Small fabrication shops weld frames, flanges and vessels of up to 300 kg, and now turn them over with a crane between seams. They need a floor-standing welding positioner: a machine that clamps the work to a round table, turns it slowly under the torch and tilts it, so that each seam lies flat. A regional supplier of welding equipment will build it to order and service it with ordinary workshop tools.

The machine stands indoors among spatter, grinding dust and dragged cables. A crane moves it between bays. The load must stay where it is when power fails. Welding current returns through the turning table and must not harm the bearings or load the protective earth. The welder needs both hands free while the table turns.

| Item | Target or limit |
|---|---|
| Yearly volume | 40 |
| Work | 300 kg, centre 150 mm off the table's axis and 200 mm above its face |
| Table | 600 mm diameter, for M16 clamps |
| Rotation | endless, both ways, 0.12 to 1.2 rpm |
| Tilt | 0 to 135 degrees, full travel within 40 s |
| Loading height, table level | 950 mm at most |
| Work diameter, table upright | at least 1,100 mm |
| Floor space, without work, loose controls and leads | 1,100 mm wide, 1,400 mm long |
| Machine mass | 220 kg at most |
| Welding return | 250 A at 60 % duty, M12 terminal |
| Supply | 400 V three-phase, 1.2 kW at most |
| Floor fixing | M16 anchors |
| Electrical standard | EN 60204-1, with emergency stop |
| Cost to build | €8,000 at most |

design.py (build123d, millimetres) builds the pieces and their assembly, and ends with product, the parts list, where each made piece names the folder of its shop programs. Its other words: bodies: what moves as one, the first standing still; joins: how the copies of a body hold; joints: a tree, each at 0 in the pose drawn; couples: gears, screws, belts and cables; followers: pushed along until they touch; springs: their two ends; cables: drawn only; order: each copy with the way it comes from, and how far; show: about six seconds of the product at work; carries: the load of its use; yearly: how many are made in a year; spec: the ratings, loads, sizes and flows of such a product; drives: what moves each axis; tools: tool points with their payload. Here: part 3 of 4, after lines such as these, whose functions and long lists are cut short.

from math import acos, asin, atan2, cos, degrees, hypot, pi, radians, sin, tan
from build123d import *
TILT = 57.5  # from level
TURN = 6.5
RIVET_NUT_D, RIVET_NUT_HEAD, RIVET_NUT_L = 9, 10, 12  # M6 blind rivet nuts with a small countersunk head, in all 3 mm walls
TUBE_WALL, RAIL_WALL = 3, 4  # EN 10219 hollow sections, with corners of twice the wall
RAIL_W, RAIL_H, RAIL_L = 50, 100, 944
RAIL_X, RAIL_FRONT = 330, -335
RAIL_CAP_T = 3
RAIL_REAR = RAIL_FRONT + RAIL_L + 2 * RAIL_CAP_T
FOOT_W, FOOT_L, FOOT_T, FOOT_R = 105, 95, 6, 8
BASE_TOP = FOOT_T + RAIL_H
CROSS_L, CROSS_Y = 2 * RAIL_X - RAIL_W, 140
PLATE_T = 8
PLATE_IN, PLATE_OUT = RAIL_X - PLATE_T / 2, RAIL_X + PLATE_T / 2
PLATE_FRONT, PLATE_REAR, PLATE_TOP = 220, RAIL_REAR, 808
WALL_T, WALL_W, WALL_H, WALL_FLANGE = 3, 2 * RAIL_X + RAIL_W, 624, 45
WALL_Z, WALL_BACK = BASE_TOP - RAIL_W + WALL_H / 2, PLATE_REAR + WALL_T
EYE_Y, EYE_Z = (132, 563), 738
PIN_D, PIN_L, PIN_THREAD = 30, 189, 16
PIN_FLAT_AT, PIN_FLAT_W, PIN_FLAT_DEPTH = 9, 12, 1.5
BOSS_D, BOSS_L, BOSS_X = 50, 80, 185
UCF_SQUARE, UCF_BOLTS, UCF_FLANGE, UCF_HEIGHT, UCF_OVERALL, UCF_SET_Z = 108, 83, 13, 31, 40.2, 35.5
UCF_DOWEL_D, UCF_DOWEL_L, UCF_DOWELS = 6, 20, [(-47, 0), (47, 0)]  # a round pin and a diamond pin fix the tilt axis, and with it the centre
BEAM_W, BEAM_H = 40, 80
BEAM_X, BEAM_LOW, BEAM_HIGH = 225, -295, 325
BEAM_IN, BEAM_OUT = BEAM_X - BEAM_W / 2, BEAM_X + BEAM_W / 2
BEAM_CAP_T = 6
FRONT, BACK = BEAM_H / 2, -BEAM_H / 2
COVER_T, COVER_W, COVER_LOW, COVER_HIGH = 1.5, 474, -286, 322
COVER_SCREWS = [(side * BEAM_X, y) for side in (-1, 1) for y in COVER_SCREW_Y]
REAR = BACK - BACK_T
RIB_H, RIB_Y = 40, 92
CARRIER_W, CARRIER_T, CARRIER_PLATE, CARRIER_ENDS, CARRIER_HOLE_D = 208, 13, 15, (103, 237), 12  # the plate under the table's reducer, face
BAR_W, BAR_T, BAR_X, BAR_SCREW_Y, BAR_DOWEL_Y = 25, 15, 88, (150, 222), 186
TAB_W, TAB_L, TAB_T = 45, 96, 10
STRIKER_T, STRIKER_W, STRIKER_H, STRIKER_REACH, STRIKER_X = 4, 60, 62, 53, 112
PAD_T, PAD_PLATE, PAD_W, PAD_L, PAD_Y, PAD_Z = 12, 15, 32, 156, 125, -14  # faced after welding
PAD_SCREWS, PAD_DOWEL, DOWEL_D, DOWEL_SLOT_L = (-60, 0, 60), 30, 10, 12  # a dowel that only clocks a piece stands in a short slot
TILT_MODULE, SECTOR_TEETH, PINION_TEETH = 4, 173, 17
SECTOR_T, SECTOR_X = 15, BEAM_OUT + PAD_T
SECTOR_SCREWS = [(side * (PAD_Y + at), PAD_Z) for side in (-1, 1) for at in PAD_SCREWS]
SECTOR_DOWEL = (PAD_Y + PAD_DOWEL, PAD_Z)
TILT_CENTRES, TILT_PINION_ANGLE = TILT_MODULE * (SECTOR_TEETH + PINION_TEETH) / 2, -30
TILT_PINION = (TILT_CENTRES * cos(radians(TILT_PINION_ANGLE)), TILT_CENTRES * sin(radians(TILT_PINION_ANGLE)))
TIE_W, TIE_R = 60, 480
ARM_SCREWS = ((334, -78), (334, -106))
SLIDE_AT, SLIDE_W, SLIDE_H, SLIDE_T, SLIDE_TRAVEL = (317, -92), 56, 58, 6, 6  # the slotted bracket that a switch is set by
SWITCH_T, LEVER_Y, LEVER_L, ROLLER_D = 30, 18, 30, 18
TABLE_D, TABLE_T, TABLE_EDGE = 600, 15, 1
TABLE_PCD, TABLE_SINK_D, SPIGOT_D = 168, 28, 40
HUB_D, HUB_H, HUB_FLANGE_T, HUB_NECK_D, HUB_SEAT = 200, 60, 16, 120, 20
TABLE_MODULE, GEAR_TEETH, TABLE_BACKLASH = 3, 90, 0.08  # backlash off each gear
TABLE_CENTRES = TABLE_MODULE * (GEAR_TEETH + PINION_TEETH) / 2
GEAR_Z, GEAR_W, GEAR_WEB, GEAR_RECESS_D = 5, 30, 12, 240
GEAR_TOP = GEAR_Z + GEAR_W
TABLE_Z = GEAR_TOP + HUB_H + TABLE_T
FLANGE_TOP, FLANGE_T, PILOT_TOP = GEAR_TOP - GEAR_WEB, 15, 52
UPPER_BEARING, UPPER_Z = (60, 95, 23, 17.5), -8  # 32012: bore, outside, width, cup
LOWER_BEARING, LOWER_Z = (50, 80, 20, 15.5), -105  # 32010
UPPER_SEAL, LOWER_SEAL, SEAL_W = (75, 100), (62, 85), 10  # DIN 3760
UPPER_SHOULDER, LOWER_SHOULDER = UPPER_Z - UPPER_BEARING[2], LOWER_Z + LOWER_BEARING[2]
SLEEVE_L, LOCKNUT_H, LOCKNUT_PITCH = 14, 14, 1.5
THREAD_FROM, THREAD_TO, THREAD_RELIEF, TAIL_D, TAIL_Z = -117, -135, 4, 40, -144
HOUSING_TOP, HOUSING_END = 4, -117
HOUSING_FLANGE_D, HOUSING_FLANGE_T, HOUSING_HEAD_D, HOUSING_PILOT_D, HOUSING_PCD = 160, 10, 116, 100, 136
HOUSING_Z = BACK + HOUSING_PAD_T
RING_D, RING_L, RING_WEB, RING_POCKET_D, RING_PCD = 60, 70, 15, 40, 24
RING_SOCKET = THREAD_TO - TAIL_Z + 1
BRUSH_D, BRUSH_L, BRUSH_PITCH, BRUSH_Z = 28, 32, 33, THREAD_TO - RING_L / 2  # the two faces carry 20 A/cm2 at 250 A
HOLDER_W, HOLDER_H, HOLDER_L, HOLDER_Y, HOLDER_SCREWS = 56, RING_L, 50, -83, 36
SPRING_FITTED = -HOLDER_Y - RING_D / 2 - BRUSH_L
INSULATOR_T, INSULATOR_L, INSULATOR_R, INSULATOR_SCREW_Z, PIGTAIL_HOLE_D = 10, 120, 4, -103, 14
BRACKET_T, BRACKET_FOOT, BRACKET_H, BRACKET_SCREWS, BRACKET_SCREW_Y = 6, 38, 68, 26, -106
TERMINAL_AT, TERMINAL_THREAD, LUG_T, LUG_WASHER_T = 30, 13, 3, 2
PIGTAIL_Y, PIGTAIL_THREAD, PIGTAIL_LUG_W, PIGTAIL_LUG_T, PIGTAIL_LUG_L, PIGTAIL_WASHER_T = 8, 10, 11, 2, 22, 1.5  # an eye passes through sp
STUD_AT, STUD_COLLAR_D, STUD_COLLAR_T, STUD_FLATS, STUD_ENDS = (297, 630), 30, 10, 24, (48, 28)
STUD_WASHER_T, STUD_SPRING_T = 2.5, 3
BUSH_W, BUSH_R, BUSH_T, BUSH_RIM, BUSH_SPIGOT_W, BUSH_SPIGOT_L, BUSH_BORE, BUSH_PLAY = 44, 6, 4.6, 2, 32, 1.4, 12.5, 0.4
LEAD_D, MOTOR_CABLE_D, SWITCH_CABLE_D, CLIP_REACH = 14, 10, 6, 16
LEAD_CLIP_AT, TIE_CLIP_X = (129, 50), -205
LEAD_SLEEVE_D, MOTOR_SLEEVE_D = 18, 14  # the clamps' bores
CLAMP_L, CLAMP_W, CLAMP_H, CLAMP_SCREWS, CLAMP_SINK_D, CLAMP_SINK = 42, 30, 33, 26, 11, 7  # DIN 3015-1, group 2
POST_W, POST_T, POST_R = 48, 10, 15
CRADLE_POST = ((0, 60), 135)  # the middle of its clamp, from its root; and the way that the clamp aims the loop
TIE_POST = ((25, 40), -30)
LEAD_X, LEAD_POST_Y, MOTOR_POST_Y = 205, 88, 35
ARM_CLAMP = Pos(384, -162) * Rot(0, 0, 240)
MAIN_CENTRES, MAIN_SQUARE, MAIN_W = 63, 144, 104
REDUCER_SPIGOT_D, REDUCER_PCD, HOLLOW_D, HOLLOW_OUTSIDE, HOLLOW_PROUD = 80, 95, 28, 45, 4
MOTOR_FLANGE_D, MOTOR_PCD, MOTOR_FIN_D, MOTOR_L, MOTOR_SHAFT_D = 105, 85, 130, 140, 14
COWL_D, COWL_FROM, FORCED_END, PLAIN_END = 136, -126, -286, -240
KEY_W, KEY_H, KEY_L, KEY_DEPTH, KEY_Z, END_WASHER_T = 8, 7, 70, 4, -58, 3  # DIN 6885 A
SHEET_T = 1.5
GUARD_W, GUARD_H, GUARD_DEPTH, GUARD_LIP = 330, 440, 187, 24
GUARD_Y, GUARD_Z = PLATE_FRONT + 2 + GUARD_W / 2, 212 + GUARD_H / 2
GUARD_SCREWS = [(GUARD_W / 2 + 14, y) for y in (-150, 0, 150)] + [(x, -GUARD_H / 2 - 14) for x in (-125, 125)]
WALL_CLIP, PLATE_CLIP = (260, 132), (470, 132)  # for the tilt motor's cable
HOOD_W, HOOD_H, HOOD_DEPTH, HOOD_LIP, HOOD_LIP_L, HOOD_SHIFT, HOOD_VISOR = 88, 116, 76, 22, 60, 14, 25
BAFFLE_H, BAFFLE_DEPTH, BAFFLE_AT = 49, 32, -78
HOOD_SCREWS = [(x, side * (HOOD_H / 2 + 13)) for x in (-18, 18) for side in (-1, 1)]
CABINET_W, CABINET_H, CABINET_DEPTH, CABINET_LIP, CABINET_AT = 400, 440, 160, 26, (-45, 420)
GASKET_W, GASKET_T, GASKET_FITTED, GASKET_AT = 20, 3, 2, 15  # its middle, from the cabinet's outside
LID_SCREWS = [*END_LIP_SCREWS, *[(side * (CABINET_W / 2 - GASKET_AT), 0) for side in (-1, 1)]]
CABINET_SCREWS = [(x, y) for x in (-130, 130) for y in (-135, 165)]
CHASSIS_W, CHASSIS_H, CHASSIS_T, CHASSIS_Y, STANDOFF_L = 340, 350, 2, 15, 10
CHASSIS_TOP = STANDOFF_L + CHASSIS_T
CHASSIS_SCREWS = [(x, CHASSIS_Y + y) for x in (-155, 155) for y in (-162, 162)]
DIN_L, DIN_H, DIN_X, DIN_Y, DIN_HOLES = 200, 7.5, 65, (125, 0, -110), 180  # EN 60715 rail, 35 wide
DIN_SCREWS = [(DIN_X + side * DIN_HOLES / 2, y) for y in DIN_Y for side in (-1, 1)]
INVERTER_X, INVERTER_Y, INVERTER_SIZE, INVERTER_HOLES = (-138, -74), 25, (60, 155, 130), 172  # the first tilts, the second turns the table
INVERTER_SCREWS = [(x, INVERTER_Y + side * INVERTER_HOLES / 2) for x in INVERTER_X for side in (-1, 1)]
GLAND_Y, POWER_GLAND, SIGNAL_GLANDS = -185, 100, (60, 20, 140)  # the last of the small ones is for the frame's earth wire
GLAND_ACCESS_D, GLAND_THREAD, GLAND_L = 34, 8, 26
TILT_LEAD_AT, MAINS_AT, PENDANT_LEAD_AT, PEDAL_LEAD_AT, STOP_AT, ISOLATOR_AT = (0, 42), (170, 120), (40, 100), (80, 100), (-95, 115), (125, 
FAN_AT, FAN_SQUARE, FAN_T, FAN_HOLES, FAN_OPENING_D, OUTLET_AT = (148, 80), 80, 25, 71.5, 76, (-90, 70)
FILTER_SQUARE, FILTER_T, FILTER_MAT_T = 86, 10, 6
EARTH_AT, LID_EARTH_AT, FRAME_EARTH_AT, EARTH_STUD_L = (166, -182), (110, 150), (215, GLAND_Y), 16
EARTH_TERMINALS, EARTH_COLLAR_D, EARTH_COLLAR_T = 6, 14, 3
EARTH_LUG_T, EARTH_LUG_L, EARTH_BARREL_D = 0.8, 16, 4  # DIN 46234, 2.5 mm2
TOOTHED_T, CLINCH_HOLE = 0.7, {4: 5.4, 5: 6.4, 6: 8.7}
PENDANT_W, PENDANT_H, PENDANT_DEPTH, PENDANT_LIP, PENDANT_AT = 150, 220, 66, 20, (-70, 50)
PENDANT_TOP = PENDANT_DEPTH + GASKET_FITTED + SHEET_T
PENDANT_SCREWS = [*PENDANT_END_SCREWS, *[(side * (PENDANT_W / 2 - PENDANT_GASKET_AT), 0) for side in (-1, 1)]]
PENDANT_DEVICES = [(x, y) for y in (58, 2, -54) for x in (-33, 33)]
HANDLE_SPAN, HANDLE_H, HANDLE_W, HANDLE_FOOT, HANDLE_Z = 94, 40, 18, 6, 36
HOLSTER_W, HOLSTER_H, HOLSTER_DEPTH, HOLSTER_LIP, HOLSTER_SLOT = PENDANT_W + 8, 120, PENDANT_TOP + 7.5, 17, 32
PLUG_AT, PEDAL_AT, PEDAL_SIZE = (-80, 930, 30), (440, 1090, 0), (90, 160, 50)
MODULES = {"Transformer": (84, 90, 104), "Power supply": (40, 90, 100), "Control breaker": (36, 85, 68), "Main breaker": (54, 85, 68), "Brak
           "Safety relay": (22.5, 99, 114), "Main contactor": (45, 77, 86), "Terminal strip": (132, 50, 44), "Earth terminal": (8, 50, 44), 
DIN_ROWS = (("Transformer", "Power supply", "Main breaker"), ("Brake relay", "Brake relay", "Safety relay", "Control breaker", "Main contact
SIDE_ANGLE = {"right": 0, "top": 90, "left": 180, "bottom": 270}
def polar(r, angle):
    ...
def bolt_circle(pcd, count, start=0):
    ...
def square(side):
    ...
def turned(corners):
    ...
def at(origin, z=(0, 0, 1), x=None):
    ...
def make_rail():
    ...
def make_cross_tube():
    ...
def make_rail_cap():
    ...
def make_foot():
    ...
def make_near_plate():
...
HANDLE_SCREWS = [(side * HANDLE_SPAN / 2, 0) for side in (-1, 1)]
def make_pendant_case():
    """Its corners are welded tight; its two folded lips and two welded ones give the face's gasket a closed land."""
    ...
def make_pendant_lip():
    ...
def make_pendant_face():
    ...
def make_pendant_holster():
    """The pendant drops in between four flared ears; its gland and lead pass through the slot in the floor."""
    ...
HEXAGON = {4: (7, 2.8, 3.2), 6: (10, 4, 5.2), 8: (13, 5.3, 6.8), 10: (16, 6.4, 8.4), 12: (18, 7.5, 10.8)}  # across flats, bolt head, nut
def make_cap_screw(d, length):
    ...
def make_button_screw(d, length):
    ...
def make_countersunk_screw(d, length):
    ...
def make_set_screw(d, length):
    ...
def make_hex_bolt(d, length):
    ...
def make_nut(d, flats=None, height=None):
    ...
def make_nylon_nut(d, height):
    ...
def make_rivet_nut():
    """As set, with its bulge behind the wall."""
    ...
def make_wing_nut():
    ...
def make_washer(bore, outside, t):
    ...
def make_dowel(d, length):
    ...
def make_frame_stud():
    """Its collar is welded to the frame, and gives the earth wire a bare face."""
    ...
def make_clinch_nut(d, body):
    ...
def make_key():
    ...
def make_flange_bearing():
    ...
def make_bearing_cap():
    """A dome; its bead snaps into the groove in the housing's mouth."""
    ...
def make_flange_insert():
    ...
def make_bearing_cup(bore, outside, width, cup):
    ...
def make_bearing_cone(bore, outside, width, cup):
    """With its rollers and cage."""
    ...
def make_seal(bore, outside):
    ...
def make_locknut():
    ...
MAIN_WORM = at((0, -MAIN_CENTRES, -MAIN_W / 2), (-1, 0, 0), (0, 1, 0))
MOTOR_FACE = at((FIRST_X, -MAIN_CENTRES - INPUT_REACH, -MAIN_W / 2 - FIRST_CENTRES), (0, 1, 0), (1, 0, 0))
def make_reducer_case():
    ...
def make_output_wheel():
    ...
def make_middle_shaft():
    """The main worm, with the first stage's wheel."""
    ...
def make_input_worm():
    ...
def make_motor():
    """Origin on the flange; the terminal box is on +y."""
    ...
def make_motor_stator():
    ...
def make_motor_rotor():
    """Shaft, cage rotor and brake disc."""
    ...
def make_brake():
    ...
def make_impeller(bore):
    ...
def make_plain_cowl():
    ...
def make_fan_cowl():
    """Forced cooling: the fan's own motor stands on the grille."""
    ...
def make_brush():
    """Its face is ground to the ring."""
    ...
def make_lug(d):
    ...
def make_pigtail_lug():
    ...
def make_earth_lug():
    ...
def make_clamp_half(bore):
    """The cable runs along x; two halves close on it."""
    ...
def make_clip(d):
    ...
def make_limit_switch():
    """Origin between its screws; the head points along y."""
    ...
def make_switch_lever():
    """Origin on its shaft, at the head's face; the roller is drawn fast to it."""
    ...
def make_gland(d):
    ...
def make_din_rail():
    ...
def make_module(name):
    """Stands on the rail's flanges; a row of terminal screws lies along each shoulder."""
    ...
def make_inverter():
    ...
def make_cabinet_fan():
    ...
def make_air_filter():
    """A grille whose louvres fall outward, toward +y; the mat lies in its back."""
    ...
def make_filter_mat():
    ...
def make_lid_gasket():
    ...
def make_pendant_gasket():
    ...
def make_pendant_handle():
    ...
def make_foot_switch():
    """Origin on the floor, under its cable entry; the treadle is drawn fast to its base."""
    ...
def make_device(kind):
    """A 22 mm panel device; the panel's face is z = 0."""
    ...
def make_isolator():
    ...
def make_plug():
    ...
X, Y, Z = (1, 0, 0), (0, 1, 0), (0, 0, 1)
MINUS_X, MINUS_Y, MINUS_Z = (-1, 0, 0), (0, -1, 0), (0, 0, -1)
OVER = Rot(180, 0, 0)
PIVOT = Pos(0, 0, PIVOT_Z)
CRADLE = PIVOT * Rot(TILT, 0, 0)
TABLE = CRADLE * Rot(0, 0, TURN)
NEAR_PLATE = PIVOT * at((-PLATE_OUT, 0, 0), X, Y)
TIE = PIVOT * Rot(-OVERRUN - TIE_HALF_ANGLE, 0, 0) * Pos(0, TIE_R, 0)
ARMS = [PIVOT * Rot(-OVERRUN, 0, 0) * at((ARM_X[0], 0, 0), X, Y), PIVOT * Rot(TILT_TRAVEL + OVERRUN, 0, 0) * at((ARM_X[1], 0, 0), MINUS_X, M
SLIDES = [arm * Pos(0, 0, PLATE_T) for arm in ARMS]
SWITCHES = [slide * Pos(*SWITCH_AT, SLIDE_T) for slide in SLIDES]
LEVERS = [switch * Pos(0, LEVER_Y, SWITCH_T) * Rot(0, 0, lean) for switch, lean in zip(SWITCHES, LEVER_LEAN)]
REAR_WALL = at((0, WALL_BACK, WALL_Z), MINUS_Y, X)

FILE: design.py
RIVET_NUTS = [*[(CRADLE * Pos(x, y, FRONT), f"Cradle side-{1 if x < 0 else 2}") for x, y in COVER_SCREWS],
              *[(CRADLE * Pos(side * BEAM_X, y, BACK) * OVER, f"Cradle side-{k}") for k, side in ((1, -1), (2, 1)) for y in SIDE_BACK_NUTS],
              *[(CRADLE * at((x, BEAM_LOW, z), MINUS_Y), "Cradle end-1") for x, _, z in END_NUTS], *[(REAR_WALL * Pos(place) * OVER, "Rear wall-1") for place in WALL_NUTS],
              (TIE * TIE_NUT, "Tie tube-1")]
BOSSES = [CRADLE * at((side * BOSS_X, 0, 0), (side, 0, 0), Z) for side in (-1, 1)]
FLANGES = [PIVOT * at((side * PLATE_OUT, 0, 0), (side, 0, 0), (0, side, 0)) for side in (-1, 1)]
INSERTS = [CRADLE * at((side * PLATE_OUT, 0, 0), (side, 0, 0), Y) for side in (-1, 1)]
SECTOR = CRADLE * at((SECTOR_X, 0, 0), X, Y)
STRIKER = CRADLE * at((STRIKER_X, BEAM_LOW, BACK + STRIKER_H / 2), MINUS_Y, X)
HOLDER = CRADLE * at((0, HOLDER_Y, BRUSH_Z), Y, X)
HOLDER_LUG = HOLDER * at((HOLDER_W / 2, 0, TERMINAL_AT), X, MINUS_Y)
BUSHES = [at((STUD_AT[0], WALL_BACK, STUD_AT[1]), Y, X), at((STUD_AT[0], PLATE_REAR, STUD_AT[1]), MINUS_Y, MINUS_X)]
PIGTAIL_LUGS = [HOLDER * at(place, MINUS_X, MINUS_Z) for place in PIGTAIL_HOLES]
STUD, STUD_WASHER = (bush * Pos(0, 0, BUSH_T) for bush in BUSHES)
STUD_LUG = STUD_WASHER * Pos(0, 0, STUD_WASHER_T + STUD_SPRING_T + HEXAGON[12][2])
STUD_SPRINGS = [STUD_WASHER * Pos(0, 0, STUD_WASHER_T), STUD_LUG * Pos(0, 0, LUG_T)]
MOTOR_CLIPS = [at((PLATE_OUT, *PLATE_CLIP), X, MINUS_Z), at((WALL_CLIP[0], WALL_BACK, WALL_CLIP[1]), Y, MINUS_Z)]
LEAD_CLIP, TIE_CLIP = CRADLE * at((*LEAD_CLIP_AT, REAR), MINUS_Z, MINUS_X), TIE * TIE_NUT
CRADLE_POSTS = [CRADLE * at(root, MINUS_X, Y) for root in ((-BEAM_OUT - POST_T, MOTOR_POST_Y, BACK), (LEAD_X + CLAMP_H / 2, LEAD_POST_Y, REAR))]
FRAME_POST = TIE * at((LEAD_X + CLAMP_H / 2, 0, TIE_W / 2), MINUS_X, MINUS_Y)
# Of each pair of clamps, the first is on the cradle and the second on the frame; x points at the loop between them
MOTOR_CLAMPS = [CRADLE_POSTS[0] * on_post(*CRADLE_POST), ARMS[0] * Pos(0, 0, PLATE_T) * ARM_CLAMP]
LEAD_CLAMPS = [CRADLE_POSTS[1] * on_post(*CRADLE_POST), FRAME_POST * on_post(*TIE_POST)]
CLAMP_HALVES = [Location(), Pos(0, 0, CLAMP_H) * OVER]
GUARD = at((PLATE_OUT + GUARD_DEPTH, GUARD_Y, GUARD_Z), MINUS_X, Y)
HOOD = PIVOT * at((PLATE_IN - HOOD_DEPTH, 0, 0), X, Y) * HOOD_PLACE


def mesh_angle(toward, teeth):
    """The turn of a pinion that meshes with a wheel in that direction."""
    return toward * (1 + teeth / PINION_TEETH) + 180 + 180 / PINION_TEETH


# The first gearmotor tilts, the second turns the table
REDUCERS = [PIVOT * at((PLATE_OUT, *TILT_PINION), MINUS_X, MINUS_Y), CRADLE * Pos(0, TABLE_CENTRES, REAR)]
PINIONS = [PIVOT * at((PLATE_OUT, *TILT_PINION), MINUS_X, (0, *polar(1, TILT + mesh_angle(TILT_PINION_ANGLE - TILT, SECTOR_TEETH)))),
           REDUCERS[1] * Rot(0, 0, TURN + mesh_angle(90 - TURN, GEAR_TEETH))]
MOTORS = [REDUCERS[0] * MOTOR_FACE * Rot(0, 0, -90), REDUCERS[1] * MOTOR_FACE]

CABINET = at((CABINET_AT[0], WALL_BACK, CABINET_AT[1]), Y, MINUS_X)

LID_TOP = CABINET_DEPTH + GASKET_FITTED + SHEET_T
LID = CABINET * Pos(0, 0, LID_TOP) * OVER
EARTH_STUDS = [CABINET * Pos(*EARTH_AT), LID * Pos(*LID_EARTH_AT)]
FRAME_STUD = CABINET * Pos(*FRAME_EARTH_AT, -WALL_T) * OVER
EARTH_SEATS = [stud * Pos(0, 0, z) * Rot(0, 0, aim) for stud, z, aim in zip([*EARTH_STUDS, FRAME_STUD], (SHEET_T, SHEET_T, EARTH_COLLAR_T), (-90, 180, 180))]
EARTH_LUGS = [seat * Pos(0, 0, TOOTHED_T) for seat in EARTH_SEATS]
PENDANT = CABINET * Pos(*PENDANT_AT, LID_TOP + SHEET_T)
HOLSTER = PENDANT * Pos(0, (HOLSTER_H - PENDANT_H) / 2 - SHEET_T, -SHEET_T)
PANEL = [PENDANT * Pos(x, y, PENDANT_TOP) for x, y in PENDANT_DEVICES]
CABINET_STOP, ISOLATOR = CABINET * cabinet_wall("top", *STOP_AT), CABINET * cabinet_wall("right", *ISOLATOR_AT)
CABINET_FAN, CABINET_OUTLET = CABINET * cabinet_wall("left", *FAN_AT), CABINET * cabinet_wall("right", *OUTLET_AT)
FILTERS = [CABINET_FAN * Rot(0, 0, 180), CABINET_OUTLET]
BIG_GLANDS = [CABINET * Pos(POWER_GLAND, GLAND_Y) * OVER, *[CABINET * cabinet_wall("bottom", *place) for place in (TILT_LEAD_AT, MAINS_AT, PENDANT_LEAD_AT)], PENDANT * PENDANT_GLAND]
SMALL_GLANDS = [*[CABINET * Pos(x, GLAND_Y) * OVER for x in SIGNAL_GLANDS], CABINET * cabinet_wall("bottom", *PEDAL_LEAD_AT)]
BEHIND = Pos(0, 0, -SHEET_T) * OVER


def rail_layout():
    """For each copy of a module: its place along its rail, and that rail."""
    layout = {}
    for rail, row in enumerate(DIN_ROWS):
        x = DIN_X - DIN_L / 2
        for name in ("End clamp", *row, "End clamp"):
            layout[f"{name}-{1 + sum(copy.startswith(name) for copy in layout)}"] = (x + MODULES[name][0] / 2, rail)
            x += MODULES[name][0]
    return layout


ON_RAILS = rail_layout()


def on_rail(name, copy=1):
    x, rail = ON_RAILS[f"{name}-{copy}"]
    return CABINET * Pos(x, DIN_Y[rail], CHASSIS_TOP + DIN_H)


if __name__ == "__main__":
    rail, rail_cap, foot, eye, slide, bar, bush = make_rail(), make_rail_cap(), make_foot(), make_lifting_eye(), make_switch_bracket(), make_reducer_bar(), make_stud_bush()
    side, end, cradle_cap, rib, boss, pin, pad = make_cradle_side(), make_cradle_end(), make_cradle_cap(), make_rib(), make_pivot_boss(), make_pivot_pin(), make_sector_pad()
    flange, insert, case, wheel, middle, worm = make_flange_bearing(), make_flange_insert(), make_reducer_case(), make_output_wheel(), make_middle_shaft(), make_input_worm()
    motor, stator, rotor, brake, key = make_motor(), make_motor_stator(), make_motor_rotor(), make_brake(), make_key()
    switch, switch_lever, brush, spring, din_rail = make_limit_switch(), make_switch_lever(), make_brush(), make_brush_spring(), make_din_rail()
    m4x35, m5x12, m5x20, m6x12, m6x16, m6x20, m6x25 = (make_cap_screw(d, length) for d, length in ((4, 35), (5, 12), (5, 20), (6, 12), (6, 16), (6, 20), (6, 25)))
    m6x35, m8x20, m8x25, m10x25, m10x30, m10x45 = (make_cap_screw(d, length) for d, length in ((6, 35), (8, 20), (8, 25), (10, 25), (10, 30), (10, 45)))
    button4, button4_face, button4_medium, button4_long, button5, button6_short, button6, button6_long, button10 = (make_button_screw(d, length) for d, length in ((4, 8), (4, 10), (4, 20), (4, 45), (5, 12), (6, 8), (6, 10), (6, 16), (10, 16)))
    bolt10, nut10, washer10, bolt6, nut6, washer6 = make_hex_bolt(10, 40), make_nylon_nut(10, 11.4), make_washer(10.5, 20, 2), make_hex_bolt(6, 20), make_nylon_nut(6, 7), make_washer(6.4, 12, 1.6)
    nut4, rivet_nut, toothed, earth_stud = make_nylon_nut(4, 5), make_rivet_nut(), make_washer(6.4, 11, TOOTHED_T), turned([(0, 0), (3, 0), (3, EARTH_STUD_L, 0.6), (0, EARTH_STUD_L)])
    set8, set6, table_screw, short_dowel, end_washer = make_set_screw(8, 12), make_set_screw(6, 6), make_countersunk_screw(12, 30), make_dowel(DOWEL_D, 24), make_washer(11, 34, END_WASHER_T)
    motor_clip, motor_clamp, lead_clamp, big_gland, small_gland = make_clip(MOTOR_CABLE_D), make_clamp_half(MOTOR_SLEEVE_D), make_clamp_half(LEAD_SLEEVE_D), make_gland(20), make_gland(12)
    cradle_post, pendant_lip, earth_lug, earth_terminal = make_cradle_post(), make_pendant_lip(), make_earth_lug(), make_module("Earth terminal")
    big_nut, small_nut, device_nut, clinch4, clinch5 = make_nut(20, 24, 5), make_nut(12, 16, 5), make_nut(22, 27, 4), make_clinch_nut(4, 7.9), make_clinch_nut(5, 8.7)
    standoff, brake_relay, end_clamp = make_washer(6, CLINCH_HOLE[6], STANDOFF_L), make_module("Brake relay"), make_module("End clamp")
    washer5, mushroom, lever, cabinet_lip = make_washer(5.3, 10, 1), make_device("mushroom"), make_device("lever"), make_cabinet_lip()
    bearing_cap, flange_dowel, diamond_pin, inverter, grille, mat = make_bearing_cap(), make_dowel(UCF_DOWEL_D, UCF_DOWEL_L), make_diamond_pin(), make_inverter(), make_air_filter(), make_filter_mat()
    pigtail_lug, pigtail_washer, stud_spring, nut12 = make_pigtail_lug(), make_washer(6.4, 14, PIGTAIL_WASHER_T), make_washer(13, 29, STUD_SPRING_T), make_nut(12)
    assembly = Compound(children=[
        *[Pos(s * RAIL_X, (RAIL_FRONT + RAIL_REAR) / 2, FOOT_T + RAIL_H / 2) * Rot(0, 0, 90) * rail for s in (-1, 1)],  # Rail
        Pos(0, CROSS_Y, BASE_TOP - RAIL_W / 2) * make_cross_tube(),  # Cross tube-1
        *[at((s * RAIL_X, y, FOOT_T + RAIL_H / 2), MINUS_Y, X) * rail_cap for s in (-1, 1) for y in (RAIL_FRONT + RAIL_CAP_T, RAIL_REAR)],  # Rail cap
        *[at((s * CROSS_L / 2, y, 0), Z, (s, 0, 0)) * foot for s in (-1, 1) for y in (RAIL_FRONT + FOOT_L / 2, RAIL_REAR - FOOT_L / 2)],  # Foot
        NEAR_PLATE * make_near_plate(),  # Near plate-1
        PIVOT * at((PLATE_IN, 0, 0), X, Y) * make_far_plate(),  # Far plate-1
        REAR_WALL * make_rear_wall(),  # Rear wall-1
        *[at((s * PLATE_OUT, y, EYE_Z), (0, -s, 0), (s, 0, 0)) * eye for s in (-1, 1) for y in EYE_Y],  # Lifting eye
        TIE * make_tie_tube(),  # Tie tube-1
        ARMS[0] * make_switch_arm(),  # Switch arm-1
        ARMS[1] * make_stop_arm(),  # Stop arm-1
        FRAME_POST * make_tie_post(),  # Tie post-1
        *[place * slide for place in SLIDES],  # Switch bracket
        *[place * Pos(x, y, SLIDE_T) * washer6 for place in SLIDES for x, y in ARM_SCREWS],  # Setting washer
        *[place * Pos(x, y, SLIDE_T + 1.6) * m6x16 for place in SLIDES for x, y in ARM_SCREWS],  # Setting screw
        *[place * switch for place in SWITCHES],  # Limit switch
        *[place * switch_lever for place in LEVERS],  # Switch lever
        *[place * Pos(x, y, SLIDE_T + SWITCH_T) * m4x35 for place in SLIDES for x, y in SWITCH_HOLES],  # Switch screw
        *[place * Pos(*UCF_DOWELS[0], -PLATE_T) * flange_dowel for place in FLANGES],  # Flange dowel
        *[place * Pos(*UCF_DOWELS[1], -PLATE_T) * diamond_pin for place in FLANGES],  # Diamond pin
        *[place * flange for place in FLANGES],  # Flange bearing
        *[place * insert for place in INSERTS],  # Flange insert
        *[place * at((PIN_SECTION[1][0] + 6, 0, UCF_SET_Z), X) * set6 for place in INSERTS],  # Insert screw
        *[place * Pos(0, 0, UCF_OVERALL) * end_washer for place in INSERTS],  # Pivot washer
        *[place * Pos(0, 0, UCF_OVERALL + END_WASHER_T) * button10 for place in INSERTS],  # Pivot screw
        *[place * Pos(0, 0, UCF_HEIGHT) * bearing_cap for place in FLANGES],  # Bearing cap
        *[place * Pos(x, y, UCF_FLANGE) * washer10 for place in FLANGES for x, y in square(UCF_BOLTS)],  # Flange washer
        *[place * Pos(x, y, UCF_FLANGE + 2) * bolt10 for place in FLANGES for x, y in square(UCF_BOLTS)],  # Flange bolt
        *[place * Pos(x, y, -PLATE_T) * OVER * washer10 for place in FLANGES for x, y in square(UCF_BOLTS)],  # Nut washer
        *[place * Pos(x, y, -PLATE_T - 2) * OVER * nut10 for place in FLANGES for x, y in square(UCF_BOLTS)],  # Flange nut
        *[CRADLE * Pos(s * BEAM_X, 0, 0) * Rot(0, 0, 90) * side for s in (-1, 1)],  # Cradle side
        *[CRADLE * Pos(0, y, 0) * end for y in (BEAM_LOW + BEAM_W / 2, BEAM_HIGH - BEAM_W / 2)],  # Cradle end
        *[CRADLE * at((s * BEAM_X, y, 0), MINUS_Y, X) * cradle_cap for s in (-1, 1) for y in (BEAM_LOW, BEAM_HIGH + BEAM_CAP_T)],  # Cradle cap
        CRADLE * Pos(0, 0, REAR) * make_back_plate(),  # Back plate-1
        CRADLE * Pos(0, 0, BACK) * make_housing_pad(),  # Housing pad-1
        *[place * cradle_post for place in CRADLE_POSTS],  # Cradle post
        *[CRADLE * at((0, s * RIB_Y, BACK + RIB_H / 2), MINUS_Y, X) * rib for s in (-1, 1)],  # Rib
        *[CRADLE * Pos(s * BAR_X, 0, BACK) * Rot(0, 0, 90) * bar for s in (-1, 1)],  # Reducer bar
        *[place * rivet_nut for place, _ in RIVET_NUTS],  # Rivet nut
        *[place * boss for place in BOSSES],  # Pivot boss
        *[place * pin for place in BOSSES],  # Pivot pin
        *[place * at((PIN_D / 2 - PIN_FLAT_DEPTH + 12, 0, PIN_FLAT_AT), X) * set8 for place in BOSSES],  # Pin screw
        CRADLE * at((-BEAM_OUT, BEAM_HIGH, BACK + TAB_T), MINUS_Z, MINUS_X) * make_level_tab(),  # Level tab-1
        *[CRADLE * at((BEAM_OUT, s * PAD_Y, PAD_Z), X, (0, s, 0)) * pad for s in (-1, 1)],  # Sector pad
        SECTOR * make_sector(),  # Sector-1
        *[SECTOR * Pos(x, y, SECTOR_T) * m10x25 for x, y in SECTOR_SCREWS],  # Sector screw
        SECTOR * Pos(*SECTOR_DOWEL, 1 - PAD_T) * short_dowel,  # Sector dowel-1
        STRIKER * make_striker(),  # Striker-1
        *[CRADLE * at((x, BEAM_LOW - STRIKER_T, z), MINUS_Y) * washer6 for x, _, z in END_NUTS],  # Striker washer
        *[CRADLE * at((x, BEAM_LOW - STRIKER_T - 1.6, z), MINUS_Y) * bolt6 for x, _, z in END_NUTS],  # Striker bolt
        CRADLE * Pos(0, 0, FRONT) * make_cradle_cover(),  # Cradle cover-1
        *[CRADLE * Pos(x, y, FRONT + COVER_T) * button6_long for x, y in COVER_SCREWS],  # Cover screw
        CRADLE * Pos(0, 0, BACK - COVER_T) * make_lower_back_cover(),  # Lower back cover-1
        CRADLE * Pos(0, 0, BACK - COVER_T) * make_upper_back_cover(),  # Upper back cover-1
        *[CRADLE * Pos(s * BEAM_X, y, BACK - COVER_T) * OVER * button6_long for s in (-1, 1) for y in SIDE_BACK_NUTS],  # Back cover screw
        CRADLE * make_bearing_housing(),  # Bearing housing-1
        *[CRADLE * Pos(x, y, HOUSING_Z + HOUSING_FLANGE_T) * m10x25 for x, y in HOUSING_HOLES],  # Housing screw
        CRADLE * Pos(0, 0, UPPER_SHOULDER) * make_bearing_cup(*UPPER_BEARING),  # Upper cup-1
        TABLE * Pos(0, 0, UPPER_SHOULDER) * make_bearing_cone(*UPPER_BEARING),  # Upper cone-1
        CRADLE * Pos(0, 0, LOWER_SHOULDER) * OVER * make_bearing_cup(*LOWER_BEARING),  # Lower cup-1
        TABLE * Pos(0, 0, LOWER_SHOULDER) * OVER * make_bearing_cone(*LOWER_BEARING),  # Lower cone-1
        CRADLE * Pos(0, 0, HOUSING_TOP - SEAL_W) * make_seal(*UPPER_SEAL),  # Upper seal-1
        CRADLE * Pos(0, 0, HOUSING_END + SEAL_W) * OVER * make_seal(*LOWER_SEAL),  # Lower seal-1
        TABLE * make_spindle(),  # Spindle-1
        TABLE * Pos(0, 0, LOWER_Z - SLEEVE_L) * make_seal_sleeve(),  # Seal sleeve-1
        TABLE * Pos(0, 0, LOWER_Z - SLEEVE_L) * OVER * make_locknut(),  # Locknut-1
        TABLE * Pos(0, 0, GEAR_Z) * make_table_gear(),  # Table gear-1
        TABLE * Pos(*HUB_DOWEL, FLANGE_TOP - FLANGE_T) * make_dowel(DOWEL_D, 40),  # Hub dowel-1
        TABLE * Pos(0, 0, GEAR_TOP) * make_hub(),  # Hub-1
        *[TABLE * Pos(x, y, GEAR_TOP + HUB_SEAT) * m10x45 for x, y in HUB_HOLES],  # Hub screw
        TABLE * Pos(0, 0, TABLE_Z - TABLE_T) * make_faceplate(),  # Faceplate-1
        *[TABLE * Pos(x, y, TABLE_Z - (TABLE_SINK_D - 2.24 * 12) / 2) * table_screw for x, y in TABLE_HOLES],  # Faceplate screw
        TABLE * Pos(0, 0, THREAD_TO) * make_current_ring(),  # Current ring-1
        *[TABLE * Pos(x, y, THREAD_TO - RING_SOCKET - RING_WEB) * OVER * m6x25 for x, y in RING_HOLES],  # Ring screw
        CRADLE * at((0, BRACKET_Y, REAR), MINUS_Z, MINUS_X) * make_brush_bracket(),  # Brush bracket-1
        *[CRADLE * Pos(x, y, REAR - BRACKET_T) * OVER * m6x16 for x, y in BRACKET_HOLES],  # Bracket screw
        HOLDER * make_insulator(),  # Insulator-1
        *[HOLDER * Pos(x, y, -INSULATOR_T) * OVER * washer6 for x, y in INSULATOR_HOLES],  # Insulator washer
        *[HOLDER * Pos(x, y, -INSULATOR_T - 1.6) * OVER * m6x20 for x, y in INSULATOR_HOLES],  # Insulator screw
        HOLDER * make_brush_holder(),  # Brush holder-1
        *[HOLDER * Pos(x, y, -INSULATOR_T) * OVER * washer5 for x, y in HOLDER_HOLES],  # Holder washer
        *[HOLDER * Pos(x, y, -INSULATOR_T - 1) * OVER * m5x20 for x, y in HOLDER_HOLES],  # Holder screw
        *[HOLDER * Pos(x, y) * spring for x, y in BRUSH_HOLES],  # Brush spring
        *[HOLDER * Pos(x, y, SPRING_FITTED) * brush for x, y in BRUSH_HOLES],  # Brush
        HOLDER_LUG * make_lug(8),  # Holder lug-1
        HOLDER_LUG * Pos(0, 0, LUG_T) * make_washer(8.4, 18, LUG_WASHER_T),  # Lug washer-1
        HOLDER_LUG * Pos(0, 0, LUG_T + LUG_WASHER_T) * make_hex_bolt(8, 16),  # Lug bolt-1
        *[place * pigtail_lug for place in PIGTAIL_LUGS],  # Pigtail lug
        *[place * Pos(0, 0, PIGTAIL_LUG_T) * pigtail_washer for place in PIGTAIL_LUGS],  # Pigtail washer
        *[place * Pos(0, 0, PIGTAIL_LUG_T + PIGTAIL_WASHER_T) * m6x12 for place in PIGTAIL_LUGS],  # Pigtail screw
        *[place * bush for place in BUSHES],  # Stud bush
        STUD * make_return_stud(),  # Return stud-1
        STUD_WASHER * make_washer(13, 24, STUD_WASHER_T),  # Stud washer-1
        *[place * stud_spring for place in STUD_SPRINGS],  # Stud spring washer
        *[place * Pos(0, 0, STUD_SPRING_T) * nut12 for place in STUD_SPRINGS],  # Stud nut
        STUD_LUG * make_lug(12),  # Stud lug-1
        STUD * Pos(0, 0, STUD_COLLAR_T) * make_wing_nut(),  # Wing nut-1
        *[place * motor_clip for place in MOTOR_CLIPS],  # Cable clip
        LEAD_CLIP * make_clip(LEAD_D),  # Lead clip-1
        TIE_CLIP * make_clip(SWITCH_CABLE_D),  # Tie clip-1
        *[place * Pos(0, 0, 2) * button6 for place in (LEAD_CLIP, MOTOR_CLIPS[0])],  # Clip screw
        *[place * Pos(0, 0, 2) * button6_long for place in (MOTOR_CLIPS[1], TIE_CLIP)],  # Wall clip screw
        *[place * half * motor_clamp for place in MOTOR_CLAMPS for half in CLAMP_HALVES],  # Cable clamp
        *[place * half * lead_clamp for place in LEAD_CLAMPS for half in CLAMP_HALVES],  # Lead clamp
        *[place * Pos(x, y, CLAMP_H - CLAMP_SINK) * m6x35 for place in MOTOR_CLAMPS + LEAD_CLAMPS for x, y in CLAMP_HOLES],  # Clamp screw
        *[place * case for place in REDUCERS],  # Reducer case
        *[place * wheel for place in PINIONS],  # Output wheel
        *[place * MAIN_WORM * middle for place in REDUCERS],  # Middle shaft
        *[place * worm for place in MOTORS],  # Input worm
        *[place * motor for place in MOTORS],  # Motor
        *[place * stator for place in MOTORS],  # Motor stator
        *[place * rotor for place in MOTORS],  # Motor rotor
        *[place * Pos(0, 0, -MOTOR_L) * brake for place in MOTORS],  # Brake
        MOTORS[0] * make_plain_cowl(),  # Plain cowl-1
        MOTORS[0] * Pos(0, 0, -213) * make_impeller(15),  # Shaft fan-1
        MOTORS[1] * make_fan_cowl(),  # Fan cowl-1
        MOTORS[1] * Pos(0, 0, FORCED_END + 36) * make_impeller(8),  # Forced fan-1
        PINIONS[0] * make_tilt_pinion(),  # Tilt pinion-1
        PINIONS[1] * make_table_pinion(),  # Table pinion-1
        *[place * at((HOLLOW_D / 2 - KEY_DEPTH, 0, KEY_Z), X, Z) * key for place in PINIONS],  # Key
        *[place * Pos(0, 0, -MAIN_W - HOLLOW_PROUD) * OVER * end_washer for place in PINIONS],  # End washer
        *[place * Pos(0, 0, -MAIN_W - HOLLOW_PROUD - END_WASHER_T) * OVER * m10x25 for place in PINIONS],  # End screw
        *[REDUCERS[0] * Pos(x, y, PLATE_T) * m8x20 for x, y in bolt_circle(REDUCER_PCD, 4, 45)],  # Tilt reducer screw
        *[CRADLE * Pos(x, y, REAR) * short_dowel for x, y in CARRIER_DOWELS],  # Plate dowel
        CRADLE * Pos(0, 0, REAR) * make_reducer_plate(),  # Reducer plate-1
        *[CRADLE * Pos(x, y, REAR + CARRIER_T) * m8x25 for x, y in CARRIER_REDUCER_HOLES],  # Table reducer screw
        *[CRADLE * Pos(x, y, REAR) * OVER * washer10 for x, y in CARRIER_HOLES],  # Plate washer
        *[CRADLE * Pos(x, y, REAR - 2) * OVER * m10x30 for x, y in CARRIER_HOLES],  # Plate screw
        GUARD * make_drive_guard(),  # Drive guard-1
        *[GUARD * Pos(x, y, GUARD_DEPTH - SHEET_T) * OVER * button6_short for x, y in GUARD_SCREWS],  # Guard screw
        HOOD * at((BAFFLE_AT, 0, HOOD_DEPTH - BAFFLE_H / 2), X, Y) * make_pinion_baffle(),  # Pinion baffle-1
        HOOD * make_pinion_guard(),  # Pinion guard-1
        *[HOOD * Pos(x, y, HOOD_DEPTH - SHEET_T) * OVER * button6_short for x, y in HOOD_SCREWS],  # Pinion guard screw
        CABINET * make_cabinet(),  # Cabinet-1
        *[CABINET * Rot(0, 0, SIDE_ANGLE[wall]) * Pos(CABINET_W / 2, 0, CABINET_DEPTH) * cabinet_lip for wall in ("left", "right")],  # Cabinet lip
        *[CABINET * Pos(x, y, SHEET_T) * button6_long for x, y in CABINET_SCREWS],  # Cabinet screw

        *[CABINET * Pos(x, y) * standoff for x, y in CHASSIS_SCREWS],  # Standoff
        *[CABINET * Pos(x, y, CABINET_DEPTH - SHEET_T) * OVER * clinch5 for x, y in LID_SCREWS],  # Lid nut
        *[place * earth_stud for place in EARTH_STUDS],  # Earth stud
        FRAME_STUD * make_frame_stud(),  # Frame stud-1
        *[place * toothed for place in EARTH_SEATS],  # Earth washer
        *[place * earth_lug for place in EARTH_LUGS],  # Earth lug
        *[place * Pos(0, 0, EARTH_LUG_T) * nut6 for place in EARTH_LUGS],  # Earth nut
        CABINET * Pos(0, 0, STANDOFF_L) * make_mounting_plate(),  # Mounting plate-1
        *[CABINET * Pos(x, y, STANDOFF_L) * OVER * clinch4 for x, y in DIN_SCREWS + INVERTER_SCREWS],  # Mounting nut
        *[CABINET * Pos(x, y, CHASSIS_TOP) * button6 for x, y in CHASSIS_SCREWS],  # Mounting screw
        *[CABINET * Pos(DIN_X, y, CHASSIS_TOP) * din_rail for y in DIN_Y],  # DIN rail
        *[CABINET * Pos(x, y, CHASSIS_TOP + 1) * button4 for x, y in DIN_SCREWS],  # DIN screw
        *[CABINET * Pos(x, INVERTER_Y, CHASSIS_TOP) * inverter for x in INVERTER_X],  # Inverter
        *[CABINET * Pos(x, y, CHASSIS_TOP + 3) * button4 for x, y in INVERTER_SCREWS],  # Inverter screw
        on_rail("Transformer") * make_module("Transformer"),  # Transformer-1
        on_rail("Power supply") * make_module("Power supply"),  # Power supply-1
        on_rail("Control breaker") * make_module("Control breaker"),  # Control breaker-1
        on_rail("Main breaker") * make_module("Main breaker"),  # Main breaker-1
        *[on_rail("Brake relay", k) * brake_relay for k in (1, 2)],  # Brake relay
        on_rail("Safety relay") * make_module("Safety relay"),  # Safety relay-1
        on_rail("Main contactor") * make_module("Main contactor"),  # Main contactor-1
        on_rail("Terminal strip") * make_module("Terminal strip"),  # Terminal strip-1
        *[on_rail("Earth terminal", k) * earth_terminal for k in range(1, EARTH_TERMINALS + 1)],  # Earth terminal
        *[on_rail("End clamp", k) * end_clamp for k in range(1, 2 * len(DIN_ROWS) + 1)],  # End clamp
        CABINET_FAN * BEHIND * make_cabinet_fan(),  # Cabinet fan-1
        *[place * grille for place in FILTERS],  # Air filter
        *[place * mat for place in FILTERS],  # Filter mat
        *[CABINET_FAN * Pos(x, y, FILTER_T) * button4_long for x, y in square(FAN_HOLES)],  # Fan screw
        *[CABINET_FAN * Pos(x, y, -FAN_T) * BEHIND * nut4 for x, y in square(FAN_HOLES)],  # Fan nut
        *[CABINET_OUTLET * Pos(x, y, FILTER_T) * button4_medium for x, y in square(FAN_HOLES)],  # Filter screw
        *[CABINET_OUTLET * Pos(x, y) * BEHIND * nut4 for x, y in square(FAN_HOLES)],  # Filter nut
        ISOLATOR * lever,  # Isolator handle-1
        ISOLATOR * BEHIND * make_isolator(),  # Isolator-1
        *[place * big_gland for place in BIG_GLANDS],  # Power gland
        *[place * BEHIND * big_nut for place in BIG_GLANDS],  # Power gland nut
        *[place * small_gland for place in SMALL_GLANDS],  # Signal gland
        *[place * BEHIND * small_nut for place in SMALL_GLANDS],  # Signal gland nut
        LID * make_cabinet_lid(),  # Cabinet lid-1
        LID * Pos(0, 0, SHEET_T) * make_lid_gasket(),  # Lid gasket-1
        HOLSTER * make_pendant_holster(),  # Pendant holster-1
        *[CABINET * Pos(x, y, LID_TOP) * button5 for x, y in LID_SCREWS],  # Lid screw
        PENDANT * make_pendant_case(),  # Pendant case-1
        *[PENDANT * Rot(0, 0, SIDE_ANGLE[wall]) * Pos(PENDANT_W / 2, 0, PENDANT_DEPTH) * pendant_lip for wall in ("left", "right")],  # Pendant lip
        *[PENDANT * Pos(x, y, PENDANT_DEPTH - SHEET_T) * OVER * clinch4 for x, y in PENDANT_SCREWS],  # Pendant nut
        *[PENDANT * PENDANT_HANDLE * Pos(place) * BEHIND * clinch5 for place in HANDLE_SCREWS],  # Handle nut
        PENDANT * PENDANT_HANDLE * make_pendant_handle(),  # Pendant handle-1
        *[PENDANT * PENDANT_HANDLE * Pos(x, y, HANDLE_FOOT) * m5x12 for x, y in HANDLE_SCREWS],  # Handle screw
        PENDANT * Pos(0, 0, PENDANT_TOP - SHEET_T) * make_pendant_face(),  # Pendant face-1
        PENDANT * Pos(0, 0, PENDANT_TOP - SHEET_T - GASKET_T) * make_pendant_gasket(),  # Pendant gasket-1
        *[PENDANT * Pos(x, y, PENDANT_TOP) * button4_face for x, y in PENDANT_SCREWS],  # Pendant screw
        PANEL[0] * make_device("display"),  # Speed display-1
        PANEL[1] * make_device("knob"),  # Speed knob-1
        PANEL[2] * lever,  # Direction switch-1
        PANEL[3] * lever,  # Tilt switch-1
        PANEL[4] * make_device("button"),  # Reset button-1
        *[place * mushroom for place in (PANEL[5], CABINET_STOP)],  # Stop button
        *[place * BEHIND * device_nut for place in PANEL + [CABINET_STOP]],  # Device nut
        at(PLUG_AT, X) * make_plug(),  # Mains plug-1
        Pos(PEDAL_AT) * make_foot_switch(),  # Foot switch-1
    ])


# ======== Product

def copies(name, last, first=1):
    return [f"{name}-{k}" for k in range(first, last + 1)]


def one(*names, copy=1):
    return [f"{name}-{copy}" for name in names]


def point(place, local=(0, 0, 0)):
    return [round(v, 3) for v in (place * Pos(local)).position]


def way(place, local=Z):
    return [round(v, 6) for v in ((place * Pos(local)).position - place.position).normalized()]


def put(names, heading, travel=60):
    return {"put": [names] if isinstance(names, str) else names, "from": list(heading), "travel": travel}


def lead_in(names, *moves):
    return {"put": names, "path": [list(move) for move in moves]}


def thread(male, d, pitch, start, end):
    return {"male": male, "d": d, "pitch": pitch, "from": list(start), "to": list(end)}


def made(name, material, finish, **more):
    return {name: {"folder": name.lower().replace(" ", "_"), "material": material, "finish": finish, **more}}


def unit(name, finish, material, grams, **more):
    return {"bought": name, "finish": finish, "material": material, "grams": grams, **more}


S235, S355, DC01, C45, CRMO = "mild steel S235", "structural steel S355", "steel DC01", "steel C45", "alloy steel 42CrMo4"
BLACK, GREY = "#0e0e11 paint", "#4b5053 paint"
GEARMOTOR = "worm gearmotor: NMRV 040/063 double worm reducer 250:1, self-locking, bore 28, with four-pole brake motor 400 V 250 W, IEC 71 B14"
FLANGE_BEARING, SWITCH = "flange bearing UCF206, with two dowel holes", "limit switch 24 V 3 A, roller lever with 65 degrees of travel, normally closed"
FILTER = "louvred filter with mat, for 80 mm fans, IP54"
DEVICE_THREAD = [thread(True, 22, 1, (0, 0, 0), (0, 0, -14))]

pieces = {
    **made("Rail", S355, BLACK), **made("Cross tube", S355, BLACK), **made("Rail cap", S235, BLACK), **made("Foot", S235, BLACK),
    **made("Near plate", S355, BLACK), **made("Far plate", S355, BLACK), **made("Rear wall", S235, BLACK), **made("Lifting eye", S355, BLACK),
    **made("Tie tube", S355, BLACK), **made("Stop arm", S355, BLACK), **made("Switch arm", S355, BLACK), **made("Switch bracket", S235, "zinc steel"), **made("Drive guard", DC01, BLACK),
    **made("Cradle side", S355, BLACK), **made("Cradle end", S355, BLACK), **made("Cradle cap", S235, BLACK), **made("Back plate", S355, BLACK), **made("Rib", S355, BLACK),
    **made("Reducer bar", S235, BLACK), **made("Reducer plate", S355, "blackened steel"),
    **made("Pivot boss", S355, BLACK), **made("Level tab", S355, BLACK), **made("Sector pad", S355, BLACK), **made("Striker", S235, BLACK), **made("Cradle cover", DC01, BLACK),
    **made("Lower back cover", DC01, BLACK), **made("Upper back cover", DC01, BLACK), **made("Pinion guard", DC01, BLACK), **made("Pinion baffle", S235, BLACK),
    **made("Pivot pin", CRMO, "steel"), **made("Sector", CRMO, "blackened steel"), **made("Tilt pinion", CRMO, "steel"), **made("Table pinion", CRMO, "steel"),
    **made("Bearing housing", S355, "blackened steel"), **made("Spindle", C45, "steel"), **made("Seal sleeve", C45, "steel"), **made("Table gear", CRMO, "steel"),
    **made("Hub", S355, "copper"), **made("Faceplate", S355, "copper"),
    **made("Current ring", "copper", "copper"), **made("Brush holder", "brass C360", "brass"), **made("Insulator", "phenolic laminate", "#6b3a1c plastic"),
    **made("Brush bracket", S235, "zinc steel"), **made("Brush spring", "stainless steel 304", "stainless steel"), **made("Return stud", "brass C360", "brass"),
    **made("Stud bush", "phenolic laminate", "#6b3a1c plastic"),
    **made("Cabinet", DC01, BLACK), **made("Cabinet lip", DC01, BLACK), **made("Cabinet lid", DC01, BLACK), **made("Mounting plate", "galvanised steel DX51D", "zinc steel"),
    **made("Pendant case", DC01, BLACK), **made("Pendant face", DC01, BLACK), **made("Pendant holster", DC01, BLACK), **made("Pendant lip", DC01, BLACK),
    **made("Housing pad", S355, BLACK), **made("Cradle post", S355, BLACK), **made("Tie post", S355, BLACK), **made("Diamond pin", CRMO, "steel"),
    "Reducer case": unit(GEARMOTOR, "aluminium", "aluminium A380", 5600, threads=[thread(False, 8, 1.25, (x, y, 0), (x, y, -18)) for x, y in bolt_circle(REDUCER_PCD, 4, 45)]),
    "Output wheel": unit(GEARMOTOR, "bronze", "phosphor bronze", 1700), "Middle shaft": unit(GEARMOTOR, "steel", "case-hardening steel 16MnCr5", 1000),
    "Input worm": unit(GEARMOTOR, "steel", "case-hardening steel 16MnCr5", 200), "Motor": unit(GEARMOTOR, "#39424c paint", "aluminium A380", 1700),
    "Motor stator": unit(GEARMOTOR, "copper", "electrical steel M400-50A", 2600), "Motor rotor": unit(GEARMOTOR, "steel", C45, 1800), "Brake": unit(GEARMOTOR, "zinc steel", S235, 1400),
    "Plain cowl": unit(GEARMOTOR, GREY, DC01, 450), "Shaft fan": unit(GEARMOTOR, "black plastic", "PP", 40),
    "Fan cowl": unit(GEARMOTOR, GREY, DC01, 1400), "Forced fan": unit(GEARMOTOR, "black plastic", "PP", 40),
    "Flange bearing": unit(FLANGE_BEARING, BLACK, "cast iron", 880),
    "Flange insert": unit(FLANGE_BEARING, "blackened steel", "bearing steel 100Cr6", 220, threads=[thread(False, 6, 1, (21, 0, UCF_SET_Z), (15, 0, UCF_SET_Z))]),
    "Bearing cap": unit("snap-on end cover for UCF206", "black plastic", "PP", 9),
    "Upper cup": unit("tapered roller bearing 32012 X", "steel", "bearing steel 100Cr6", 170), "Upper cone": unit("tapered roller bearing 32012 X", "steel", "bearing steel 100Cr6", 420),
    "Lower cup": unit("tapered roller bearing 32010 X", "steel", "bearing steel 100Cr6", 115), "Lower cone": unit("tapered roller bearing 32010 X", "steel", "bearing steel 100Cr6", 260),
    "Upper seal": unit("rotary shaft seal 75 x 100 x 10, NBR", "black rubber", "rubber NBR", 55), "Lower seal": unit("rotary shaft seal 62 x 85 x 10, NBR", "black rubber", "rubber NBR", 42),
    "Locknut": unit("self-locking shaft nut KMK 10, M50 x 1.5", "steel", C45, 180, threads=[thread(False, 50, LOCKNUT_PITCH, (0, 0, 0), (0, 0, LOCKNUT_H))]),
    "Key": unit("parallel key DIN 6885 A 8 x 7 x 70", "steel", C45, 30), **{name: unit("large washer DIN 440 M10", "blackened steel", S235, 19) for name in ("End washer", "Pivot washer")},
    "Brush": unit("copper-graphite brush 28 x 32 with 16 mm2 pigtail, 125 A", "#5a3d30 paint", "copper", 110), "Pigtail lug": unit("ring terminal DIN 46234, 16 mm2, M6", "tin", "copper", 5),
    "Holder lug": unit("cable lug 50 mm2, M8", "tin", "copper", 30), "Stud lug": unit("cable lug 50 mm2, M12", "tin", "copper", 30),
    "Cable clip": unit("rubber-lined P-clip 10 mm", "zinc steel", DC01, 6), "Lead clip": unit("rubber-lined P-clip 14 mm", "zinc steel", DC01, 8),
    "Tie clip": unit("rubber-lined P-clip 6 mm", "zinc steel", DC01, 5), "Earth lug": unit("ring terminal DIN 46234, 2.5 mm2, M6", "tin", "copper", 1),
    **{name: unit(f"half of a clamp DIN 3015-1, group 2, {bore} mm", "black plastic", "PA6 V0", 9) for name, bore in (("Cable clamp", MOTOR_SLEEVE_D), ("Lead clamp", LEAD_SLEEVE_D))},
    "Frame stud": unit("earth weld stud M6 x 16 with collar, stainless", "stainless steel", "stainless steel 304", 7,
                       threads=[thread(True, 6, 1, (0, 0, EARTH_COLLAR_T), (0, 0, EARTH_COLLAR_T + EARTH_STUD_L))]),
    "Limit switch": unit(SWITCH, "#2b2f33 plastic", "PBT-GF30 V0", 80), "Switch lever": unit(SWITCH, "steel", "stainless steel 303", 30),
    "DIN rail": unit("top-hat rail 35 x 7.5 x 200", "zinc steel", "galvanised steel DX51D", 70),
    "Inverter": unit("vector frequency inverter 400 V 370 W 1.3 A, with one torque limit for starting and one for running, limit switch inputs and brake contact", "#303338 plastic", "PC-ABS V0", 800),
    "Transformer": unit("control transformer 400 V to 230 V 160 VA, fused, for top-hat rail", "#24262a plastic", "PA6 V0", 2400),
    "Power supply": unit("power supply 230 V to 24 V 40 W, for top-hat rail", "#c9ccd0 plastic", "PC V0", 300),
    "Control breaker": unit("circuit breaker, 2-pole C2, 400 V", "white plastic", "PA6 V0", 200), "Main breaker": unit("circuit breaker, 3-pole C6, 400 V", "white plastic", "PA6 V0", 300),
    "Brake relay": unit("relay module, coil 24 V, with brake rectifier 230 V 1 A", "#d8781e plastic", "PC V0", 80),
    "Safety relay": unit("emergency stop relay 24 V, two channels, manual reset", "yellow plastic", "PC V0", 160),
    "Main contactor": unit("contactor 400 V 9 A, coil 24 V", "#d5d7d2 plastic", "PA6 V0", 260), "Terminal strip": unit("double-deck terminal strip, 48 ways, 2.5 mm2, 500 V", "grey plastic", "PA6 V0", 260),
    "Earth terminal": unit("earth terminal EN 60947-7-2, 6 mm2, its foot clamped to the top-hat rail", "#8fb52a plastic", "PA6 V0", 22),
    "Cabinet fan": unit("fan 80 x 80 x 25, 24 V 2 W", "black plastic", "PBT-GF30 V0", 80), "End clamp": unit("end clamp for top-hat rail, 8 wide", "grey plastic", "PA6 V0", 10),
    "Air filter": unit(FILTER, "black plastic", "ABS V0", 25), "Filter mat": unit(FILTER, "grey foam", "foam", 2),
    "Lid gasket": unit("self-adhesive EPDM sponge strip 20 x 3", "black rubber", "foam", 15), "Pendant gasket": unit("self-adhesive EPDM sponge strip 15 x 3", "black rubber", "foam", 5),
    "Pendant handle": unit("bridge handle, 94 mm centres", "black plastic", "PA6-GF30", 35),
    "Foot switch": unit("foot switch 24 V 3 A, one make contact", "#d8781e paint", "aluminium A380", 550),
    "Isolator": unit("isolator switch, 3-pole, 400 V 16 A", "#2456a8 plastic", "PA6 V0", 120, threads=[thread(False, 22, 1, (0, 0, 0), (0, 0, 14))]),
    "Isolator handle": unit("lockable isolator handle, 22 mm", "red plastic", "PA6 V0", 30, threads=DEVICE_THREAD),
    "Stop button": unit("emergency stop button 22 mm, 24 V, two break contacts, IP65", "red plastic", "PA6 V0", 45, threads=DEVICE_THREAD),
    "Speed display": unit("panel meter 22 mm, 24 V, 0 to 10 V input, IP65", "#5a0f12 plastic", "PC V0", 30, threads=DEVICE_THREAD),
    "Speed knob": unit("ten-turn potentiometer 10 kOhm, 10 V, with knob, 22 mm, IP65", "grey plastic", "PA6 V0", 35, threads=DEVICE_THREAD),
    "Direction switch": unit("three-position selector switch 22 mm, 24 V, with a contact that is closed at the centre, IP65", "#2b2f33 plastic", "PA6 V0", 30, threads=DEVICE_THREAD),
    "Tilt switch": unit("spring-return selector switch 22 mm, 24 V, IP65", "#2b2f33 plastic", "PA6 V0", 30, threads=DEVICE_THREAD),
    "Reset button": unit("push button 22 mm, 24 V, IP65", "blue plastic", "PA6 V0", 25, threads=DEVICE_THREAD),
    "Device nut": unit("ring nut M22 x 1", "black plastic", "PA6", 2, threads=[thread(False, 22, 1, (0, 0, 0), (0, 0, 4))]),
    "Power gland": unit("cable gland M20 x 1.5", "black plastic", "PA6", 10, threads=[thread(True, 20, 1.5, (0, 0, 0), (0, 0, -GLAND_THREAD))]),
    "Power gland nut": unit("gland nut M20 x 1.5", "black plastic", "PA6", 2, threads=[thread(False, 20, 1.5, (0, 0, 0), (0, 0, 5))]),
    "Signal gland": unit("cable gland M12 x 1.5", "black plastic", "PA6", 4, threads=[thread(True, 12, 1.5, (0, 0, 0), (0, 0, -GLAND_THREAD))]),
    "Signal gland nut": unit("gland nut M12 x 1.5", "black plastic", "PA6", 1, threads=[thread(False, 12, 1.5, (0, 0, 0), (0, 0, 5))]),
    "Earth washer": unit("toothed lock washer DIN 6797 A, M6", "zinc steel", "spring steel", 0.3), "Lug washer": unit("conical spring washer DIN 6796 M8", "zinc steel", "spring steel", 3),
    "Pigtail washer": unit("conical spring washer DIN 6796 M6", "zinc steel", "spring steel", 1.4), "Stud spring washer": unit("conical spring washer DIN 6796 M12", "zinc steel", "spring steel", 12),
    **{name: {"bought": standard, "finish": "brass", "material": "brass C360"} for name, standard in {"Stud nut": "ISO4032 M12", "Stud washer": "ISO7089 M12", "Wing nut": "DIN315 M12"}.items()},
    "Rivet nut": unit("blind rivet nut M6, small countersunk head, knurled", "blackened steel", "cold-heading steel C10C", 4, set=True,
                      threads=[thread(False, 6, 1, (0, 0, -TUBE_WALL - 2), (0, 0, -RIVET_NUT_L))]),
    "Mains plug": unit("mains plug IEC 60309, 400 V 16 A, 3P + E", "red plastic", "PA6", 150),
    **{name: {"bought": standard, "finish": "blackened steel"} for name, standard in {
        "Switch screw": "ISO4762 M4x35", "Insert screw": "ISO4026 M6x6", "Flange washer": "ISO7089 M10", "Flange bolt": "ISO4017 M10x40", "Pin screw": "ISO4026 M8x12",
        "Sector screw": "ISO4762 M10x25", "Housing screw": "ISO4762 M10x25", "Hub screw": "ISO4762 M10x45", "Faceplate screw": "ISO10642 M12x30", "End screw": "ISO4762 M10x25",
        "Pivot screw": "ISO7380 M10x16", "Tilt reducer screw": "ISO4762 M8x20", "Table reducer screw": "ISO4762 M8x25", "Plate washer": "ISO7089 M10", "Plate screw": "ISO4762 M10x30",
        "Nut washer": "ISO7089 M10", "Flange nut": "ISO7040 M10", "Cabinet screw": "ISO7380 M6x16", "Wall clip screw": "ISO7380 M6x16", "Clamp screw": "ISO4762 M6x35"}.items()},
    **{name: {"bought": standard, "finish": "zinc steel"} for name, standard in {"Striker washer": "ISO7089 M6", "Striker bolt": "ISO4017 M6x20", "Cover screw": "ISO7380 M6x16"}.items()},
    **{name: {"bought": standard} for name, standard in {
        "Setting washer": "ISO7089 M6", "Setting screw": "ISO4762 M6x16", "Sector dowel": "ISO2338 10x24", "Hub dowel": "ISO2338 10x40", "Back cover screw": "ISO7380 M6x16", "Pinion guard screw": "ISO7380 M6x8",
        "Ring screw": "ISO4762 M6x25", "Bracket screw": "ISO4762 M6x16", "Insulator washer": "ISO7089 M6", "Insulator screw": "ISO4762 M6x20",
        "Holder washer": "ISO7089 M5", "Holder screw": "ISO4762 M5x20", "Lug bolt": "ISO4017 M8x16", "Pigtail screw": "ISO4762 M6x12", "Flange dowel": "ISO2338 6x20", "Plate dowel": "ISO2338 10x24",
        "Filter screw": "ISO7380 M4x20", "Filter nut": "ISO10511 M4", "Handle nut": "CLINCH M5", "Handle screw": "ISO4762 M5x12",
        "Clip screw": "ISO7380 M6x10", "Guard screw": "ISO7380 M6x8", "Standoff": "STANDOFF M6x10", "Lid nut": "CLINCH M5",
        "Earth stud": "STUD M6x16", "Earth nut": "ISO7040 M6", "Mounting screw": "ISO7380 M6x10", "DIN screw": "ISO7380 M4x8", "Inverter screw": "ISO7380 M4x8",
        "Mounting nut": "CLINCH M4", "Fan screw": "ISO7380 M4x45", "Fan nut": "ISO10511 M4", "Lid screw": "ISO7380 M5x12", "Pendant nut": "CLINCH M4", "Pendant screw": "ISO7380 M4x10"}.items()},
}

FIXED_PARTS, TURNING_PARTS = ("Reducer case", "Motor", "Motor stator", "Brake"), ("Output wheel", "Middle shaft", "Input worm", "Motor rotor")
